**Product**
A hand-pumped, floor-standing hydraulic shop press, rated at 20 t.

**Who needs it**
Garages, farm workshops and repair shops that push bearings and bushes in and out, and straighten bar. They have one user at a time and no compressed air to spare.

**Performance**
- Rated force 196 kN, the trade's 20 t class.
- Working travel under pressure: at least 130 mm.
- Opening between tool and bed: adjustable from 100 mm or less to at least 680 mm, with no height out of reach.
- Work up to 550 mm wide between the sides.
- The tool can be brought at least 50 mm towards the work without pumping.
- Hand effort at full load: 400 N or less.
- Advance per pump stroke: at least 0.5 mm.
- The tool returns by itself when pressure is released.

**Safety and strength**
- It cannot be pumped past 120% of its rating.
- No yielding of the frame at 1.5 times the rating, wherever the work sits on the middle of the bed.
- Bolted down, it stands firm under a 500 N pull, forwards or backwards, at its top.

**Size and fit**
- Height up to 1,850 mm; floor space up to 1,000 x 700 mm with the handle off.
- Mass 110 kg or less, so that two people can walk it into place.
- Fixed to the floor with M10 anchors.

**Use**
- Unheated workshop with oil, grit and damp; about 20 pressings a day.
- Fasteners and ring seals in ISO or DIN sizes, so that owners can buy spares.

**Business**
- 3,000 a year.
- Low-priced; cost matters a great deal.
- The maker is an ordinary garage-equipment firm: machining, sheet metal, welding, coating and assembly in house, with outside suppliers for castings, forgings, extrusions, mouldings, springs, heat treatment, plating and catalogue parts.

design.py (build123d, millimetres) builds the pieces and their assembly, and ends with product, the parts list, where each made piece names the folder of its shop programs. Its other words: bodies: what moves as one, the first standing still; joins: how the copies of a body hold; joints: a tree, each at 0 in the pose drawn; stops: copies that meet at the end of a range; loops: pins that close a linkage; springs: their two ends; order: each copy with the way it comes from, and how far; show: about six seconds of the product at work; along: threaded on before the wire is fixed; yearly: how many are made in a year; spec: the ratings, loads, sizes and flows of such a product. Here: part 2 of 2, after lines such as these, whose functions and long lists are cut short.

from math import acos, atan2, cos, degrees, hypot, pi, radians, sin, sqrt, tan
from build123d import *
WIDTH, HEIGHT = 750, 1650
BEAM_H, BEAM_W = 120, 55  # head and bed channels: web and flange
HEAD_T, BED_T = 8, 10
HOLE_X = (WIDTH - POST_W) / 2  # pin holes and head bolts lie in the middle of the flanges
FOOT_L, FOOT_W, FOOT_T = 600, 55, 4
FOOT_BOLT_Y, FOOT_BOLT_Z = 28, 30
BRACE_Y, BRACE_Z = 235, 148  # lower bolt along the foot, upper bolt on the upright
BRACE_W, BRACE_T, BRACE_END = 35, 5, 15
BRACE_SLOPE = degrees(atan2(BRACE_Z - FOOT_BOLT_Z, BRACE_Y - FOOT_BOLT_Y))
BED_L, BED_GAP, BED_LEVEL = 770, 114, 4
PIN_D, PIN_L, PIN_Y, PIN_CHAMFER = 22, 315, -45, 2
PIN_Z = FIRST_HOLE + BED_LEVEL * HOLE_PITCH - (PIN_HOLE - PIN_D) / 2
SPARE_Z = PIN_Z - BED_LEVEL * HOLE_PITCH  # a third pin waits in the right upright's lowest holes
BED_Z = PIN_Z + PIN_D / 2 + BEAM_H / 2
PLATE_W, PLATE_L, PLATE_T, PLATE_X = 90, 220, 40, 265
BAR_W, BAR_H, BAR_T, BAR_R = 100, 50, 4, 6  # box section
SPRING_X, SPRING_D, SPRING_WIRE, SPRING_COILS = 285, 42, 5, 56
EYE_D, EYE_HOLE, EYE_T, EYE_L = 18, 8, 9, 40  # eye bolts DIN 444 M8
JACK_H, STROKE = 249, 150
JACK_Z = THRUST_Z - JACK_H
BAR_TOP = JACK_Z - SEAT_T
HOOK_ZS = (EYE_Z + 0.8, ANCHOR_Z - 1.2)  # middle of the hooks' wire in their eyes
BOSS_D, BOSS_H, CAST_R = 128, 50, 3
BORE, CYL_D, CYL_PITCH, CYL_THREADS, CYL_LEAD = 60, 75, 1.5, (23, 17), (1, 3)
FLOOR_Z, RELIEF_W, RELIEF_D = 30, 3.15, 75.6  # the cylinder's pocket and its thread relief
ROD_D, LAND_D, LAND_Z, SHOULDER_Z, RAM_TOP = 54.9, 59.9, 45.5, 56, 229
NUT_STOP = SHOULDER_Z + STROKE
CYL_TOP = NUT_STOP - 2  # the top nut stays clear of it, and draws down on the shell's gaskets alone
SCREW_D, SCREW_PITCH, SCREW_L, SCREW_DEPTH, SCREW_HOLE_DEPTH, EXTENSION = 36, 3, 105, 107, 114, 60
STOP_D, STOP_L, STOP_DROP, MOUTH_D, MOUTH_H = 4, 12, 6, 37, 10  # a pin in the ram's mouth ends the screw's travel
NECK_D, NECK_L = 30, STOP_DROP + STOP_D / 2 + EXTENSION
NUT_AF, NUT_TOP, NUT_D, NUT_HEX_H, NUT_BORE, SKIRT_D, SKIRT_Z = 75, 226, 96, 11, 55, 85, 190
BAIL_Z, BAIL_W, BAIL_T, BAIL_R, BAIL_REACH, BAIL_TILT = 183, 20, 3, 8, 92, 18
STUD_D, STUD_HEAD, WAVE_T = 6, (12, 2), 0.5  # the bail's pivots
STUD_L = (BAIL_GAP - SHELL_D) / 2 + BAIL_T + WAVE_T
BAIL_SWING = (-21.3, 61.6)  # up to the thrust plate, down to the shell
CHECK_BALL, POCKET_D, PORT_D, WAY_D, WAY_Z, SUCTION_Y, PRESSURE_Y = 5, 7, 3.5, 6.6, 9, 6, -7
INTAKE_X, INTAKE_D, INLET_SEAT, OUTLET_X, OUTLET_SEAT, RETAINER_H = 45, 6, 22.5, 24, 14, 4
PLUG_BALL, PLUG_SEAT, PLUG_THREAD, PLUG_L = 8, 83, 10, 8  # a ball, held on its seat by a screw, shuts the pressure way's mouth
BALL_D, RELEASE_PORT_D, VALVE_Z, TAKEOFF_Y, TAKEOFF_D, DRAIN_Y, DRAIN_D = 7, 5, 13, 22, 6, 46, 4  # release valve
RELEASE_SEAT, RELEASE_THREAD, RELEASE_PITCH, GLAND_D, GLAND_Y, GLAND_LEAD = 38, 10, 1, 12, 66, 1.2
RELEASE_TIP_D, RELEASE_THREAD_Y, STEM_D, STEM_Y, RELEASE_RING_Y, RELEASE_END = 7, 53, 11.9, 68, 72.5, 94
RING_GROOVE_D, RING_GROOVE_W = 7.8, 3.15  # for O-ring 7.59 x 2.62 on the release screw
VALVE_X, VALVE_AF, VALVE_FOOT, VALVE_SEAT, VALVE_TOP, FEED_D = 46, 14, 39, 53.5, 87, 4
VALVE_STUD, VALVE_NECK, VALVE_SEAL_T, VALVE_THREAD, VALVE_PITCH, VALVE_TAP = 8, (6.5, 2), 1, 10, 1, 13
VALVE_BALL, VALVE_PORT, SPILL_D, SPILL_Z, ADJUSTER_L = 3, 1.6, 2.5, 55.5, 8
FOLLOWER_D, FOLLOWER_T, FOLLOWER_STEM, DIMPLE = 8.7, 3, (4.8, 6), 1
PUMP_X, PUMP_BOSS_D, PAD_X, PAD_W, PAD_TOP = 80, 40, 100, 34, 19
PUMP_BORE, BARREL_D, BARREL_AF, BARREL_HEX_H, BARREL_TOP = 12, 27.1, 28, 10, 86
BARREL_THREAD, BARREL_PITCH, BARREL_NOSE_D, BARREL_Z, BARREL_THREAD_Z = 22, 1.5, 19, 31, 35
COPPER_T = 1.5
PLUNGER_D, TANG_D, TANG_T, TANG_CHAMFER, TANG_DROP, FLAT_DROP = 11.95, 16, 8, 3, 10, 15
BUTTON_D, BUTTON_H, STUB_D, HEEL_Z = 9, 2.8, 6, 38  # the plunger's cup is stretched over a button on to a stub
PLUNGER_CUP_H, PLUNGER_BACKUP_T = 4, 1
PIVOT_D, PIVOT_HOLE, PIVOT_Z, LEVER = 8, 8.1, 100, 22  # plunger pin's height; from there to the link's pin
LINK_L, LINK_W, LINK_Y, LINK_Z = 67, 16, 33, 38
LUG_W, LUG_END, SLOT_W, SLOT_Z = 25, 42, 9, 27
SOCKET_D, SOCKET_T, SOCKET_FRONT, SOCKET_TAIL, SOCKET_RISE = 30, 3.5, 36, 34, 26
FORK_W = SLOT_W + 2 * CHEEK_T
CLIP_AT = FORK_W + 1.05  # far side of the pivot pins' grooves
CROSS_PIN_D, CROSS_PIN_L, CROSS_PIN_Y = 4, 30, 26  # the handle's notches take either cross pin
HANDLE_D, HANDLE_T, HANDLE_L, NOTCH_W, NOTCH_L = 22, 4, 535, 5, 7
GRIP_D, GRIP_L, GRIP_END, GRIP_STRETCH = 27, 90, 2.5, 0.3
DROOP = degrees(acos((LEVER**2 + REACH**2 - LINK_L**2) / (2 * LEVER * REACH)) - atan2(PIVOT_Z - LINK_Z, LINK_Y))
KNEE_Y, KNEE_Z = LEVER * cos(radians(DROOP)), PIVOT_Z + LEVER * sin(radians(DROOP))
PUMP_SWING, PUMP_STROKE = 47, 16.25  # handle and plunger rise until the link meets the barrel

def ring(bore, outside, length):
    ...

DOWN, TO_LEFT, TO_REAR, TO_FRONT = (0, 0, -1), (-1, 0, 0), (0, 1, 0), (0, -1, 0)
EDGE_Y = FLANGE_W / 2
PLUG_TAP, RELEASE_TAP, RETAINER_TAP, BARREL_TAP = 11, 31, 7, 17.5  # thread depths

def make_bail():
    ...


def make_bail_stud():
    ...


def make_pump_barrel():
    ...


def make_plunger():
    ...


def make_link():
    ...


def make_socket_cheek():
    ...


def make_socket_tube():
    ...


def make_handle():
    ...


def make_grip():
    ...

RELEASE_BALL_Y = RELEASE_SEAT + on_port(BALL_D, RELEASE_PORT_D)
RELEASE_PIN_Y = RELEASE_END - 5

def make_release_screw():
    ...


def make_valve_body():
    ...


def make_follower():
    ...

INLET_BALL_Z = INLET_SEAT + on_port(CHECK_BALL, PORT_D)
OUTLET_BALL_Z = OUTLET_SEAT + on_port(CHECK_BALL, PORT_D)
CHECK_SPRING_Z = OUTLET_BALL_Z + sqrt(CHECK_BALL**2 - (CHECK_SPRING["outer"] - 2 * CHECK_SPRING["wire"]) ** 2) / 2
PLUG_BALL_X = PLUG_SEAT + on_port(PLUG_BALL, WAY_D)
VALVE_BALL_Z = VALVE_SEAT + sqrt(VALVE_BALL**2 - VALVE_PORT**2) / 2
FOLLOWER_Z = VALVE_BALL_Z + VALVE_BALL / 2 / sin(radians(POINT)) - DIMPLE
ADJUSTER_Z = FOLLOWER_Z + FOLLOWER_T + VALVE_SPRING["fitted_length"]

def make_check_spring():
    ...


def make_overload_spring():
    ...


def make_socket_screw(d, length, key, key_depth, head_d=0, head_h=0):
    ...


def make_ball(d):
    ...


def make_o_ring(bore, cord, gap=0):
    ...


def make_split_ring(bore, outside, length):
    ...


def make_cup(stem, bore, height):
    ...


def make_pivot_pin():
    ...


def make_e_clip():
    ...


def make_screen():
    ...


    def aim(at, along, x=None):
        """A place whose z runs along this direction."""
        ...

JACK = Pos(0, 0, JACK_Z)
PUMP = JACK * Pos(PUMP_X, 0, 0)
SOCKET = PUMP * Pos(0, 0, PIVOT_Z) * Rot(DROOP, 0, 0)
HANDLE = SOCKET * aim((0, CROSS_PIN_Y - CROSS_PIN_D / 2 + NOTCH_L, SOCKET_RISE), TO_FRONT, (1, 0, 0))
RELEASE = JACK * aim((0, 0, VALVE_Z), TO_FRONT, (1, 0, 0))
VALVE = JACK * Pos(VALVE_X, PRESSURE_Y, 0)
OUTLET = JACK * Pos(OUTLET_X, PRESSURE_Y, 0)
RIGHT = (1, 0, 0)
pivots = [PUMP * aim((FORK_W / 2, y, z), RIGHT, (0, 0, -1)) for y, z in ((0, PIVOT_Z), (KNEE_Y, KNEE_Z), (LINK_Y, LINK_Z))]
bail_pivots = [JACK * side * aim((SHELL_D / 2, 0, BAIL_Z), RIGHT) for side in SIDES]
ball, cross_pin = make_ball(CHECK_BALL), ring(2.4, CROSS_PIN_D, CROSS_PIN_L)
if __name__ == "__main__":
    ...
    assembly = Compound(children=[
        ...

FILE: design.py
        *[pivot * make_bail_stud() for pivot in bail_pivots],  # Bail stud
        JACK * Pos(0, 0, BAIL_Z) * Rot(-BAIL_TILT, 0, 90) * make_bail(),  # Bail-1
        *[pivot * Pos(0, 0, STUD_L - WAVE_T) * ring(6.4, 12, WAVE_T) for pivot in bail_pivots],  # Wave washer

        JACK * Pos(INTAKE_X, SUCTION_Y, BOSS_H - 8) * make_screen(),  # Suction screen-1
        JACK * aim((PAD_X - 0.5, SUCTION_Y, WAY_Z), RIGHT) * make_socket_screw(8, PLUG_L, 4, 4),  # Oilway plug-1
        JACK * Pos(PLUG_BALL_X, PRESSURE_Y, WAY_Z) * make_ball(PLUG_BALL),  # Plug ball-1
        JACK * aim((PLUG_BALL_X + PLUG_BALL / 2 + PLUG_L, PRESSURE_Y, WAY_Z), RIGHT) * make_socket_screw(PLUG_THREAD, PLUG_L, 5, 4),  # Plug screw-1
        PUMP * Pos(0, SUCTION_Y, INLET_BALL_Z) * ball,  # Inlet ball-1
        OUTLET * Pos(0, 0, OUTLET_BALL_Z) * ball,  # Outlet ball-1
        OUTLET * Pos(0, 0, CHECK_SPRING_Z) * make_check_spring(),  # Check spring-1
        OUTLET * Pos(0, 0, FLOOR_Z) * make_socket_screw(8, RETAINER_H, 4, RETAINER_H),  # Spring retainer-1
        RELEASE * Pos(0, 0, RELEASE_BALL_Y) * make_ball(BALL_D),  # Release ball-1
        RELEASE * make_release_screw(),  # Release screw-1
        RELEASE * Pos(0, 0, RELEASE_RING_Y) * make_o_ring(7.59, 2.62),  # Stem O-ring-1
        RELEASE * aim((-CROSS_PIN_L / 2, 0, RELEASE_PIN_Y), RIGHT) * cross_pin,  # Cross pin-1
        VALVE * Pos(0, 0, BOSS_H) * ring(8.2, 11.5, VALVE_SEAL_T),  # Valve seal-1
        VALVE * make_valve_body(),  # Valve body-1
        VALVE * Pos(0, 0, VALVE_BALL_Z) * make_ball(VALVE_BALL),  # Overload ball-1
        VALVE * Pos(0, 0, FOLLOWER_Z) * make_follower(),  # Follower-1
        VALVE * Pos(0, 0, FOLLOWER_Z + FOLLOWER_T) * make_overload_spring(),  # Overload spring-1
        VALVE * Pos(0, 0, ADJUSTER_Z + ADJUSTER_L) * make_socket_screw(VALVE_THREAD, ADJUSTER_L, 5, 4),  # Adjuster-1
        PUMP * Pos(0, 0, BOSS_H) * ring(22.2, 27, COPPER_T),  # Barrel seal-1
        PUMP * make_pump_barrel(),  # Pump barrel-1
        PUMP * make_plunger(),  # Plunger-1
        PUMP * Pos(0, 0, HEEL_Z - PLUNGER_BACKUP_T) * make_cup(STUB_D, PUMP_BORE, PLUNGER_CUP_H),  # Plunger cup-1
        PUMP * Pos(0, 0, HEEL_Z - PLUNGER_BACKUP_T) * make_split_ring(STUB_D, PUMP_BORE, PLUNGER_BACKUP_T),  # Plunger backup-1
        PUMP * aim((-TANG_T / 2, LINK_Y, LINK_Z), RIGHT, (0, KNEE_Y - LINK_Y, KNEE_Z - LINK_Z)) * make_link(),  # Link-1
        *[SOCKET * Pos(x, 0, 0) * Plane.YZ.location * make_socket_cheek() for x in (SLOT_W / 2, -FORK_W / 2)],  # Socket cheek
        SOCKET * aim((0, 0, SOCKET_RISE), TO_REAR, RIGHT) * make_socket_tube(),  # Socket tube-1
        SOCKET * aim((-CROSS_PIN_L / 2, CROSS_PIN_Y, SOCKET_RISE), RIGHT) * cross_pin,  # Cross pin-2
        *[pivot * make_pivot_pin() for pivot in pivots],  # Pivot pin
        *[pivot * Pos(0, 0, 0.03 - CLIP_AT) * make_e_clip() for pivot in pivots],  # Pivot clip
        HANDLE * make_handle(),  # Handle-1
        HANDLE * Pos(0, 0, HANDLE_L + GRIP_END - GRIP_L) * make_grip(),  # Grip-1
    ])

RED, BLACK = "#cf2a30 paint", "black paint"
S235, S355, C45, ALLOY = "mild steel S235", "structural steel S355", "steel C45", "alloy steel 42CrMo4"
MADE = {
    "Upright": (S355, RED), "Foot": (S235, RED), "Brace": (S235, RED), "Spreader": (S235, RED), "Spreader end": (S235, RED),
    "Head channel": (S355, RED), "Thrust plate": (S355, RED), "Locating ring": (S235, RED), "Spring anchor": (S355, RED),
    "Bed channel": (S355, BLACK), "Bed spacer": (S235, BLACK), "Bed pin": (ALLOY, "blackened steel"), "Press plate": (C45, BLACK),
    "Crossbar": (S235, RED), "Guide": (S235, RED), "Jack seat": (S355, BLACK), "Press pin": (C45, BLACK),
    "Return spring": ("spring steel", "blackened steel"), "Jack base": ("ductile iron", RED), "Cylinder": (ALLOY, "steel"),
    "Ram": (ALLOY, "steel"), "Extension screw": (ALLOY, "blackened steel"), "Shell": ("steel DC01", RED), "Top nut": (C45, RED),
    "Foot gasket": ("rubber NBR", "black rubber"), "Top gasket": ("rubber NBR", "black rubber"), "Fill plug": ("rubber NBR", "black rubber"),
    "Bail": (S235, RED), "Bail stud": ("cold-heading steel C10C", RED), "Check spring": ("spring steel", "steel"), "Overload spring": ("spring steel", "steel"),
    "Release screw": (C45, "blackened steel"), "Valve body": (ALLOY, "steel"), "Follower": (C45, "steel"), "Pump barrel": (ALLOY, RED), "Plunger": (ALLOY, "steel"),
    "Link": (S355, RED), "Socket cheek": (S355, RED), "Socket tube": (S355, RED), "Handle": (S355, RED), "Grip": ("TPE", "black plastic"),
}

STANDARD = {  # bolts of class 8.8
    "Foot bolt": "ISO4017 M10x25", "Toe bolt": "ISO4017 M10x25", "Brace bolt": "ISO4017 M10x35", "Foot washer": "ISO7089 M10", "Foot nut": "ISO4032 M10",
    "Head bolt": "ISO4017 M16x40", "Head washer": "ISO7089 M16", "Head nut": "ISO4032 M16",
    "Tie bolt": "ISO4017 M12x160", "Tie washer": "ISO7089 M12", "Tie nut": "ISO4032 M12",
    "Eye washer": "ISO7089 M8", "Eye nut": "ISO4032 M8", "Lock nut": "ISO4032 M8", "Jack screw": "ISO4762 M8x16", "Wave washer": "DIN137 M6",
    "Inlet ball": "BALL 5", "Outlet ball": "BALL 5", "Release ball": "BALL 7", "Plug ball": "BALL 8", "Overload ball": "BALL 3", "Pivot clip": "DIN6799 6",
    "Ram O-ring": "ORING 55.25x2.62", "Stem O-ring": "ORING 7.59x2.62", "Cylinder seal": "ORING 59.99x2.62",
}


def bought(name, material, finish, grams, *threads, **more):
    return {"bought": name, "material": material, "finish": finish, "grams": grams, "threads": list(threads), **more}


def thread(d, pitch, z0, z1, male=True):
    return {"male": male, "d": d, "pitch": pitch, "from": [0, 0, z0], "to": [0, 0, z1]}


PIECES = {name: {"folder": name.lower().replace(" ", "_"), "material": material, "finish": finish} for name, (material, finish) in MADE.items()}
PIECES |= {name: {"bought": standard} for name, standard in STANDARD.items()}
PIECES |= {
    "Brace spacer": bought("thick washer DIN 7349 10.5 x 25 x 4", "steel", "zinc steel", 13),
    "Eye bolt": bought("eye bolt DIN 444 LB M8 x 40", "steel", "zinc steel", 26, thread(8, 1.25, -EYE_L, -EYE_D / 2)),
    "Barrel seal": bought("flat sealing ring DIN 7603 22 x 27 x 1.5, copper, for M22", "copper, annealed", "copper", 2.5),
    "Valve seal": bought("flat sealing ring DIN 7603 8 x 11.5 x 1, copper, for M8", "copper, annealed", "copper", 0.45),
    "Ram cup": bought("hydraulic piston seal 50 x 60 x 7, polyurethane u-cup, 800 bar with backup ring", "polyurethane rubber (TPU), 93 Shore A", "blue", 6),
    "Backup ring": bought("backup ring 50 x 60 x 1.5", "acetal (POM)", "white plastic", 2),
    "Plunger cup": bought("hydraulic piston seal 6 x 12 x 4, polyurethane u-cup, 800 bar with backup ring", "polyurethane rubber (TPU), 93 Shore A", "blue", 0.33),
    "Plunger backup": bought("scarf-cut backup ring 6 x 12 x 1", "acetal (POM)", "white plastic", 0.1, flexible=True),
    "Snap ring": bought("round wire snap ring DIN 7993 A50, on a shaft 50, wire 2.5", "spring steel", "steel", 6, flexible=True),
    "Suction screen": bought("push-in oil screen 6 x 8 with barb and collar, nylon", "PA6", "white plastic", 0.2, flexible=True),
    "Oilway plug": bought("taper screw plug DIN906 M8x1, steel, hexagon socket 4, coated with sealant", S235, "blackened steel", 2.5, thread(8, 1, 0, -PLUG_L)),
    "Plug screw": bought("set screw DIN 913 M10x1 x 8 with locking patch", "steel", "blackened steel", 3, thread(PLUG_THREAD, 1, 0, -PLUG_L)),
    "Spring retainer": bought("hollow lock screw M8x1 x 4, through hexagon 4, with locking patch", "steel", "blackened steel", 1, thread(8, 1, 0, -RETAINER_H)),
    "Adjuster": bought("set screw DIN 913 M10x1 x 8 with locking patch", "steel", "blackened steel", 3, thread(VALVE_THREAD, VALVE_PITCH, 0, -ADJUSTER_L)),
    "Cross pin": bought("slotted spring pin ISO 8752 4 x 30, heavy duty", "spring steel", "blackened steel", 1.8),
    "Stop pin": bought("slotted spring pin ISO 8752 4 x 12, heavy duty", "spring steel", "blackened steel", 0.7),
    "Pivot pin": bought("grooved clevis pin 8 x 22 for E-clip 6, hardened", ALLOY, "zinc steel", 10),
}

PIECES["Cylinder seal"] |= {"material": "polyurethane rubber (TPU), 93 Shore A", "finish": "blue"}  # hard, as it holds the full pressure without a backup ring
PIECES["Jack base"]["threads"] = [
    thread(CYL_D, CYL_PITCH, FLOOR_Z + RELIEF_W, BOSS_H, male=False),
    {**thread(BARREL_THREAD, BARREL_PITCH, 0, 0, male=False), "from": [PUMP_X, 0, BOSS_H - BARREL_TAP], "to": [PUMP_X, 0, BOSS_H]},
    {**thread(RELEASE_THREAD, RELEASE_PITCH, 0, 0, male=False), "from": [0, -GLAND_Y, VALVE_Z], "to": [0, RELEASE_TAP - EDGE_Y, VALVE_Z]},
    {**thread(VALVE_STUD, VALVE_PITCH, 0, 0, male=False), "from": [VALVE_X, PRESSURE_Y, BOSS_H - VALVE_TAP], "to": [VALVE_X, PRESSURE_Y, BOSS_H]}]
PIECES["Valve body"]["threads"] = [thread(VALVE_STUD, VALVE_PITCH, VALVE_FOOT, BOSS_H - VALVE_NECK[1])]
PIECES["Cylinder"]["threads"] = [thread(CYL_D, CYL_PITCH, FLOOR_Z, FLOOR_Z + CYL_THREADS[0]), thread(CYL_D, CYL_PITCH, CYL_TOP - CYL_THREADS[1], CYL_TOP)]
PIECES["Top nut"]["threads"] = [thread(CYL_D, CYL_PITCH, SKIRT_Z, NUT_STOP - RELIEF_W, male=False)]
PIECES["Ram"]["threads"] = [thread(SCREW_D, SCREW_PITCH, RAM_TOP - SCREW_DEPTH, RAM_TOP - MOUTH_H, male=False)]
PIECES["Extension screw"]["threads"] = [thread(SCREW_D, SCREW_PITCH, -SCREW_L, -NECK_L)]
PIECES["Pump barrel"]["threads"] = [thread(BARREL_THREAD, BARREL_PITCH, BARREL_THREAD_Z, BOSS_H - RELIEF_W)]
PIECES["Release screw"]["threads"] = [thread(RELEASE_THREAD, RELEASE_PITCH, RELEASE_THREAD_Y, STEM_Y - RING_GROOVE_W)]

X, Y, Z = [1, 0, 0], [0, 1, 0], [0, 0, 1]
LEFT, FRONT, BELOW = [-1, 0, 0], [0, -1, 0], [0, 0, -1]
ALONG_HANDLE = [0, -cos(radians(DROOP)), -sin(radians(DROOP))]
BED_TOP = BED_Z + BEAM_H / 2
BRACE_TOP = BRACE_Z - (BED_GAP / 2 - FOOT_BOLT_Y) * tan(radians(BRACE_SLOPE)) + BRACE_W / 2 / cos(radians(BRACE_SLOPE))  # under the bed's ends
BED_TRAVEL = [BRACE_TOP - BED_TOP + BEAM_H, BAR_TOP - BAR_H - BED_TOP]  # past all six levels
RATED_N = 196000
RATED_BAR = round(10 * RATED_N / (pi * BORE**2 / 4))


def copies(name, *numbers):
    return [f"{name}-{n}" for n in numbers or (1,)]


def ones(*names):
    return [f"{name}-1" for name in names]


def pairs(*names):
    return [f"{name}-{n}" for name in names for n in (1, 2)]


def put(names, way=None, travel=0, **more):
    return {"put": names, "from": way, "travel": travel, **more} if way else {"put": names}


def group(name, way, travel, *steps):
    return [{"group": name, "steps": list(steps)}, put(["@" + name], way, travel)]


def on_jack(x, y, z):
    return [x, y, JACK_Z + z]


def slide(name, on, at, axis, travel, **more):
    return {"name": name, "type": "slide", "on": on, "moves": name, "at": at, "axis": axis, "range": travel, **more}


def hinge(name, on, at, axis, swing, **more):
    return {**slide(name, on, at, axis, swing, **more), "type": "hinge"}


def foot_steps(n, out, inward):
    """Foot, braces and their bolts on upright n."""
    two = (2 * n - 1, 2 * n)
    rows = [k + row for row in (0, 4, 8) for k in two]
    return [put(copies("Foot", n), out, 60), put(copies("Brace spacer", *two), out, 20), put(copies("Brace", *two), out, 70),
            put(copies("Foot bolt", *two) + copies("Toe bolt", *two) + copies("Brace bolt", *two), inward, 70),
            put(copies("Foot washer", *rows), out, 20), put(copies("Foot nut", *rows), out, 20)]


def eye_steps(n):
    """Eye bolt n with its nuts."""
    return [*group(f"eye {n}", Z, 60, put(copies("Eye bolt", n)), put(copies("Lock nut", n), BELOW, 40)),
            put(copies("Eye washer", n), BELOW, 70), put(copies("Eye nut", n), BELOW, 70)]


def head_steps(out, *rows):
    """The head bolts of one side; their nuts are let down inside the uprights."""
    return [put(copies("Head washer", *rows), out, 60), put(copies("Head bolt", *rows), out, 100),
            {"put": copies("Head nut", *rows), "path": [[0, -22 * out[1], 0], [0, 0, BEAM_H]]}]


BALL_LIFT, OVERLOAD_LIFT = 2, 1
INLET_LIFT = BARREL_Z - INLET_BALL_Z - CHECK_BALL / 2
EXTENSION_TURN = 360 * EXTENSION / SCREW_PITCH
RELEASE_OPEN = 360 * BALL_LIFT / RELEASE_PITCH


def oil(bar, start, end, opened, shut):
    """A passage through one valve, between two points of the jack's oilways."""
    return {"of": "oil", "bar": bar, "in": on_jack(*start), "out": on_jack(*end), "open": opened, "shut": {shut: 0}}


product = {
    "name": "Hydraulic shop press, 20 t",
    "yearly": 3000,
    "pieces": PIECES,
    "bodies": {
        "frame": ones("Upright"),
        "saddle": ones("Extension screw"),
        "ram": ones("Ram", "Ram cup", "Backup ring", "Snap ring", "Stop pin"),  # it stays with the head while the jack's body goes down
        "carriage": ones("Crossbar", "Jack seat", "Press pin", "Jack base", "Cylinder seal", "Cylinder", "Foot gasket", "Shell", "Top gasket", "Top nut",
                         "Ram O-ring", "Fill plug", "Suction screen", "Spring retainer", "Check spring", "Overload spring", "Adjuster", "Valve seal", "Valve body",
                         "Oilway plug", "Plug ball", "Plug screw", "Barrel seal", "Pump barrel") + ["Pivot pin-3", "Pivot clip-3"]
        + pairs("Guide", "Eye bolt", "Eye washer", "Eye nut", "Lock nut", "Jack screw", "Bail stud", "Wave washer"),
        "plunger": ones("Plunger", "Plunger cup", "Plunger backup"),
        "pump": ["Socket tube-1", "Cross pin-2"] + pairs("Socket cheek", "Pivot pin", "Pivot clip"),
        "link": ones("Link"),
        "handle": ones("Handle", "Grip"),
        "release": ones("Release screw", "Stem O-ring", "Cross pin"),
        "release ball": ones("Release ball"),
        "inlet ball": ones("Inlet ball"),
        "outlet ball": ones("Outlet ball"),
        "overload": ones("Follower", "Overload ball"),
        "bail": ones("Bail"),
        "bed": pairs("Bed channel", "Bed spacer", "Tie bolt", "Tie nut") + copies("Tie washer", 1, 2, 3, 4),
        "right pin": ["Bed pin-1"], "left pin": ["Bed pin-2"], "spare pin": ["Bed pin-3"], "right plate": ["Press plate-1"], "left plate": ["Press plate-2"],
    },
    "joins": [  # the welds are MIG fillets, but for the bail's studs, which are projection welded
        *[[end, "Spreader-1", "weld"] for end in pairs("Spreader end")],
        *[[part, head, "weld"] for anchor, head in zip(pairs("Spring anchor"), pairs("Head channel")) for part in ("Thrust plate-1", anchor)],
        ["Locating ring-1", "Thrust plate-1", "weld"],
        *[[part, "Crossbar-1", "weld"] for part in pairs("Guide") + ones("Jack seat", "Press pin")],
        *[[cheek, "Socket tube-1", "weld"] for cheek in pairs("Socket cheek")],
        *[[stud, "Shell-1", "weld"] for stud in pairs("Bail stud")],
        ["Stop pin-1", "Ram-1", "press"],
        ["Cross pin-1", "Release screw-1", "press"], ["Cross pin-2", "Socket tube-1", "press"], ["Suction screen-1", "Jack base-1", "press"],
        ["Grip-1", "Handle-1", "press"], ["Fill plug-1", "Shell-1", "snap"], ["Snap ring-1", "Ram-1", "snap"],
    ],
    "joints": [
        hinge("saddle", "frame", on_jack(0, 0, JACK_H), Z, [0, EXTENSION_TURN]),  # the springs keep it in the ring
        {**slide("ram", "saddle", on_jack(0, 0, RAM_TOP), BELOW, [0, EXTENSION_TURN]), "type": "screw", "pitch": SCREW_PITCH},
        slide("carriage", "ram", on_jack(0, 0, 0), BELOW, [0, STROKE], holds_by="load"),
        slide("plunger", "carriage", on_jack(PUMP_X, 0, PIVOT_Z), Z, [0, PUMP_STROKE], holds_by="hand"),
        hinge("pump", "plunger", on_jack(PUMP_X, 0, PIVOT_Z), LEFT, [0, PUMP_SWING]),
        hinge("link", "carriage", on_jack(PUMP_X, LINK_Y, LINK_Z), X, [-1, 5]),
        slide("handle", "pump", on_jack(PUMP_X, 0, PIVOT_Z + SOCKET_RISE), ALONG_HANDLE, [0, SOCKET_FRONT + SOCKET_TAIL], loose=True),
        {**slide("release", "carriage", on_jack(0, -GLAND_Y, VALVE_Z), FRONT, [0, 13 * 360], comes_out=True), "type": "screw", "pitch": RELEASE_PITCH},
        slide("release ball", "carriage", on_jack(0, -RELEASE_SEAT, VALVE_Z), FRONT, [0, BALL_LIFT], after={"release": RELEASE_OPEN}, holds_by="load"),
        slide("inlet ball", "carriage", on_jack(PUMP_X, SUCTION_Y, INLET_SEAT), Z, [0, INLET_LIFT], after={"plunger": 10}, holds_by="load"),
        # The flow, not a stop, sets how far the next two lift
        slide("outlet ball", "carriage", on_jack(OUTLET_X, PRESSURE_Y, OUTLET_SEAT), Z, [0, BALL_LIFT], holds_by="load"),
        slide("overload", "carriage", on_jack(VALVE_X, PRESSURE_Y, VALVE_SEAT), Z, [0, OVERLOAD_LIFT], holds_by="load"),
        hinge("bail", "carriage", on_jack(0, 0, BAIL_Z), X, list(BAIL_SWING), holds_by=["Wave washer-1", "Bail-1"]),
        slide("bed", "frame", [0, 0, BED_Z], Z, BED_TRAVEL, after={"right pin": PIN_L, "left pin": PIN_L, "spare pin": PIN_L, "right plate": PLATE_L, "left plate": PLATE_L},
              holds_by=ones("Bed pin", "Bed channel")),
        slide("right pin", "frame", [HOLE_X, 0, PIN_Z], FRONT, [0, PIN_L], comes_out=True),  # the bed is lifted off its pins before they are drawn
        slide("left pin", "frame", [-HOLE_X, 0, PIN_Z], FRONT, [0, PIN_L], comes_out=True),
        slide("spare pin", "frame", [HOLE_X, 0, SPARE_Z], FRONT, [0, PIN_L], comes_out=True),
        slide("right plate", "bed", [PLATE_X, 0, BED_TOP], FRONT, [0, PLATE_L], loose=True),
        slide("left plate", "bed", [-PLATE_X, 0, BED_TOP], FRONT, [0, PLATE_L], loose=True),
    ],
    "stops": [
        {"joint": "carriage", "at": 0, "between": ones("Jack base", "Ram")},
        {"joint": "carriage", "at": STROKE, "between": ones("Top nut", "Ram")},
        {"joint": "plunger", "at": 0, "between": ones("Plunger", "Jack base")},
        {"joint": "plunger", "at": PUMP_STROKE, "between": ones("Link", "Pump barrel")},
        {"joint": "handle", "at": 0, "between": ["Handle-1", "Cross pin-2"]},
        {"joint": "release", "at": 0, "between": ones("Release screw", "Release ball")},
        {"joint": "ram", "at": 0, "between": ones("Ram", "Extension screw")},
        {"joint": "ram", "at": EXTENSION_TURN, "between": ones("Stop pin", "Extension screw")},
        {"joint": "inlet ball", "at": INLET_LIFT, "between": ones("Inlet ball", "Pump barrel")},
        {"joint": "bail", "at": BAIL_SWING[0], "between": ones("Bail", "Thrust plate")},
        {"joint": "bail", "at": BAIL_SWING[1], "between": ones("Bail", "Shell")},
        {"joint": "bed", "at": BED_TRAVEL[0], "between": ["Bed channel-1", "Brace-2"]},
        {"joint": "bed", "at": BED_TRAVEL[1], "between": ones("Bed channel", "Guide")},
    ],
    "loops": [
        {"between": ["link", "pump"], "at": on_jack(PUMP_X, KNEE_Y, KNEE_Z), "axis": X},
        # The guides on both uprights keep the jack, and its seals keep the ram, from turning with the screw
        {"between": ["frame", "carriage"], "type": "slot", "at": [HOLE_X, 0, BAR_TOP - BAR_H / 2], "axis": X, "along": Z},
    ],
    "springs": [
        *[{"copy": spring, "from": ["carriage", [x, 0, HOOK_ZS[0]]], "to": ["frame", [x, 0, HOOK_ZS[1]]]}
          for spring, x in zip(pairs("Return spring"), (SPRING_X, -SPRING_X))],
        {"copy": "Check spring-1", "from": ["outlet ball", on_jack(OUTLET_X, PRESSURE_Y, CHECK_SPRING_Z)], "to": ["carriage", on_jack(OUTLET_X, PRESSURE_Y, FLOOR_Z - RETAINER_H)]},
        {"copy": "Overload spring-1", "from": ["overload", on_jack(VALVE_X, PRESSURE_Y, FOLLOWER_Z + FOLLOWER_T)], "to": ["carriage", on_jack(VALVE_X, PRESSURE_Y, ADJUSTER_Z)]},
    ],
    "order": [
        put(["Upright-1"]),
        *group("spreader", LEFT, 80, put(ones("Spreader")), put(["Spreader end-1"], X, 20), put(["Spreader end-2"], LEFT, 20)),
        put(["Upright-2"], LEFT, 80),
        *foot_steps(1, X, LEFT), *foot_steps(2, LEFT, X),
        put(copies("Bed pin", 1, 2, 3), FRONT, PIN_L),
        *group("bed", Z, 1000, put(["Bed channel-2"]), put(pairs("Bed spacer"), Y, 20), put(["Bed channel-1"], Y, 20),
               put(pairs("Tie washer"), FRONT, 60), put(pairs("Tie bolt"), FRONT, 200), put(copies("Tie washer", 3, 4), Y, 60), put(pairs("Tie nut"), Y, 60)),
        # The crossbar lies on blocks on the bed until the springs are hooked in
        *group("crossbar", Z, 550, put(ones("Crossbar")), put(["Guide-1"], X, 20), put(["Guide-2"], LEFT, 20), put(ones("Press pin"), BELOW, 60),
               put(ones("Jack seat"), Z, 20), *eye_steps(1), *eye_steps(2)),
        *group("jack", Z, 420, put(ones("Jack base")),
               put(ones("Inlet ball", "Outlet ball", "Suction screen"), Z, 50), put(ones("Check spring"), Z, 50), put(ones("Spring retainer"), Z, 50),
               put(ones("Oilway plug", "Plug ball"), X, 20), put(ones("Plug screw"), X, 20), put(ones("Release ball"), FRONT, 60),
               *group("release", FRONT, 60, put(ones("Release screw")), put(ones("Stem O-ring"), Y, 40), put(ones("Cross pin"), X, 30)),
               put(ones("Valve seal"), Z, 20),
               *group("valve", Z, 20, put(ones("Valve body")), *[put([part], Z, 40) for part in ones("Overload ball", "Follower", "Overload spring", "Adjuster")]),
               put(ones("Barrel seal"), Z, 20), put(ones("Pump barrel"), Z, 30),
               *group("plunger", Z, 70, put(ones("Plunger")), put(ones("Plunger backup"), BELOW, 20), put(ones("Plunger cup"), BELOW, 20)), put(ones("Link"), Y, 40),
               *group("socket", Z, 30, put(ones("Socket tube")), put(pairs("Socket cheek"), BELOW, 20), put(["Cross pin-2"], X, 30)),
               put(copies("Pivot pin", 1, 2, 3), X, 30), put(["Pivot clip-1"], Z, 10), put(["Pivot clip-2"], Z, 10), put(["Pivot clip-3"], Z, 25),
               # The cylinder is screwed home by a chain wrench, with thread locker; its O-ring needs no preload
               *group("cylinder", Z, 70, put(ones("Cylinder")), put(ones("Cylinder seal"), BELOW, 10)),
               *group("ram", Z, 200, put(ones("Ram")), *[put([part], BELOW, 25) for part in ones("Backup ring", "Ram cup", "Snap ring")],
                      put(ones("Extension screw"), Z, 110), put(ones("Stop pin"), Y, 20)),
               put(ones("Foot gasket"), Z, 200),
               *group("shell", Z, 200, put(ones("Shell")), put(ones("Bail"), FRONT, 80),
                      put(["Wave washer-1"], X, 10), put(["Bail stud-1"], X, 20), put(["Wave washer-2"], LEFT, 10), put(["Bail stud-2"], LEFT, 20)),
               put(ones("Top gasket"), Z, 50), *group("top nut", Z, 70, put(ones("Top nut")), put(ones("Ram O-ring"), Z, 20)),
               put(ones("Fill plug"), Y, 20)),  # once the jack is filled with oil and bled
        put(pairs("Jack screw"), Z, 25),
        *group("head", Z, 170, put(ones("Thrust plate")), put(ones("Locating ring"), BELOW, 20), put(pairs("Head channel"), Z, 20), put(pairs("Spring anchor"), Z, 60)),
        *head_steps(Y, 1, 2, 3, 4), *head_steps(FRONT, 5, 6, 7, 8),
        put(["Return spring-1"], LEFT, 60), put(["Return spring-2"], X, 60), put(pairs("Press plate"), Z, 20),
        *group("handle", ALONG_HANDLE, 80, put(ones("Handle")), put(ones("Grip"), ALONG_HANDLE, GRIP_L)),
    ],
    "show": [
        *[step for k in (1, 2, 3, 4) for step in ({"move": {"plunger": PUMP_STROKE}, "seconds": 0.4}, {"move": {"plunger": 0, "carriage": k * STROKE / 4}, "seconds": 0.5})],
        {"move": {"release": RELEASE_OPEN}, "seconds": 0.6},
        {"move": {"carriage": 0}, "seconds": 1},
        {"move": {"release": 0}, "seconds": 0.6},
    ],
    "spec": {
        "size": [WIDTH + 2 * FOOT_W, None, HEIGHT],
        "mates": [["Jack seat-1", "M8"]],
        "work": [{"drive": "pump", "by": "arm", "out": "plunger", "travel": PUMP_STROKE, "newtons": round(RATED_N * (PUMP_BORE / BORE) ** 2)},
                 {"drive": "carriage", "by": "fluid", "out": "carriage", "travel": STROKE, "newtons": RATED_N}],
        # The bed's loads return through pins, uprights and head to the jack, and never reach the feet
        "loads": [{"joint": "carriage", "newtons": RATED_N},
                  *[{"on": bed, "newtons": RATED_N / 2, "way": BELOW, "at": [0, side * (BED_GAP + BED_T) / 2, BED_TOP]} for bed, side in zip(pairs("Bed channel"), (1, -1))],
                  {"joint": "pump", "newtons": 430}, {"in": "Cylinder-1", "bar": RATED_BAR}, {"in": "Pump barrel-1", "bar": RATED_BAR}],
        "flows": [
            oil(0, (INTAKE_X, SUCTION_Y, FLOOR_Z), (PUMP_X, PRESSURE_Y, WAY_Z), {"inlet ball": BALL_LIFT}, "inlet ball"),
            oil(RATED_BAR, (VALVE_X, PRESSURE_Y, WAY_Z), (OUTLET_X, PRESSURE_Y, FLOOR_Z - 2), {"outlet ball": BALL_LIFT}, "outlet ball"),
            oil(RATED_BAR, (0, -TAKEOFF_Y, FLOOR_Z - 5), (0, -DRAIN_Y, FLOOR_Z - 5), {"release": RELEASE_OPEN, "release ball": BALL_LIFT}, "release"),
            oil(RATED_BAR, (VALVE_X, PRESSURE_Y, FLOOR_Z), (VALVE_X, PRESSURE_Y - VALVE_AF / 2, SPILL_Z), {"overload": OVERLOAD_LIFT}, "overload"),
        ],
    },
}
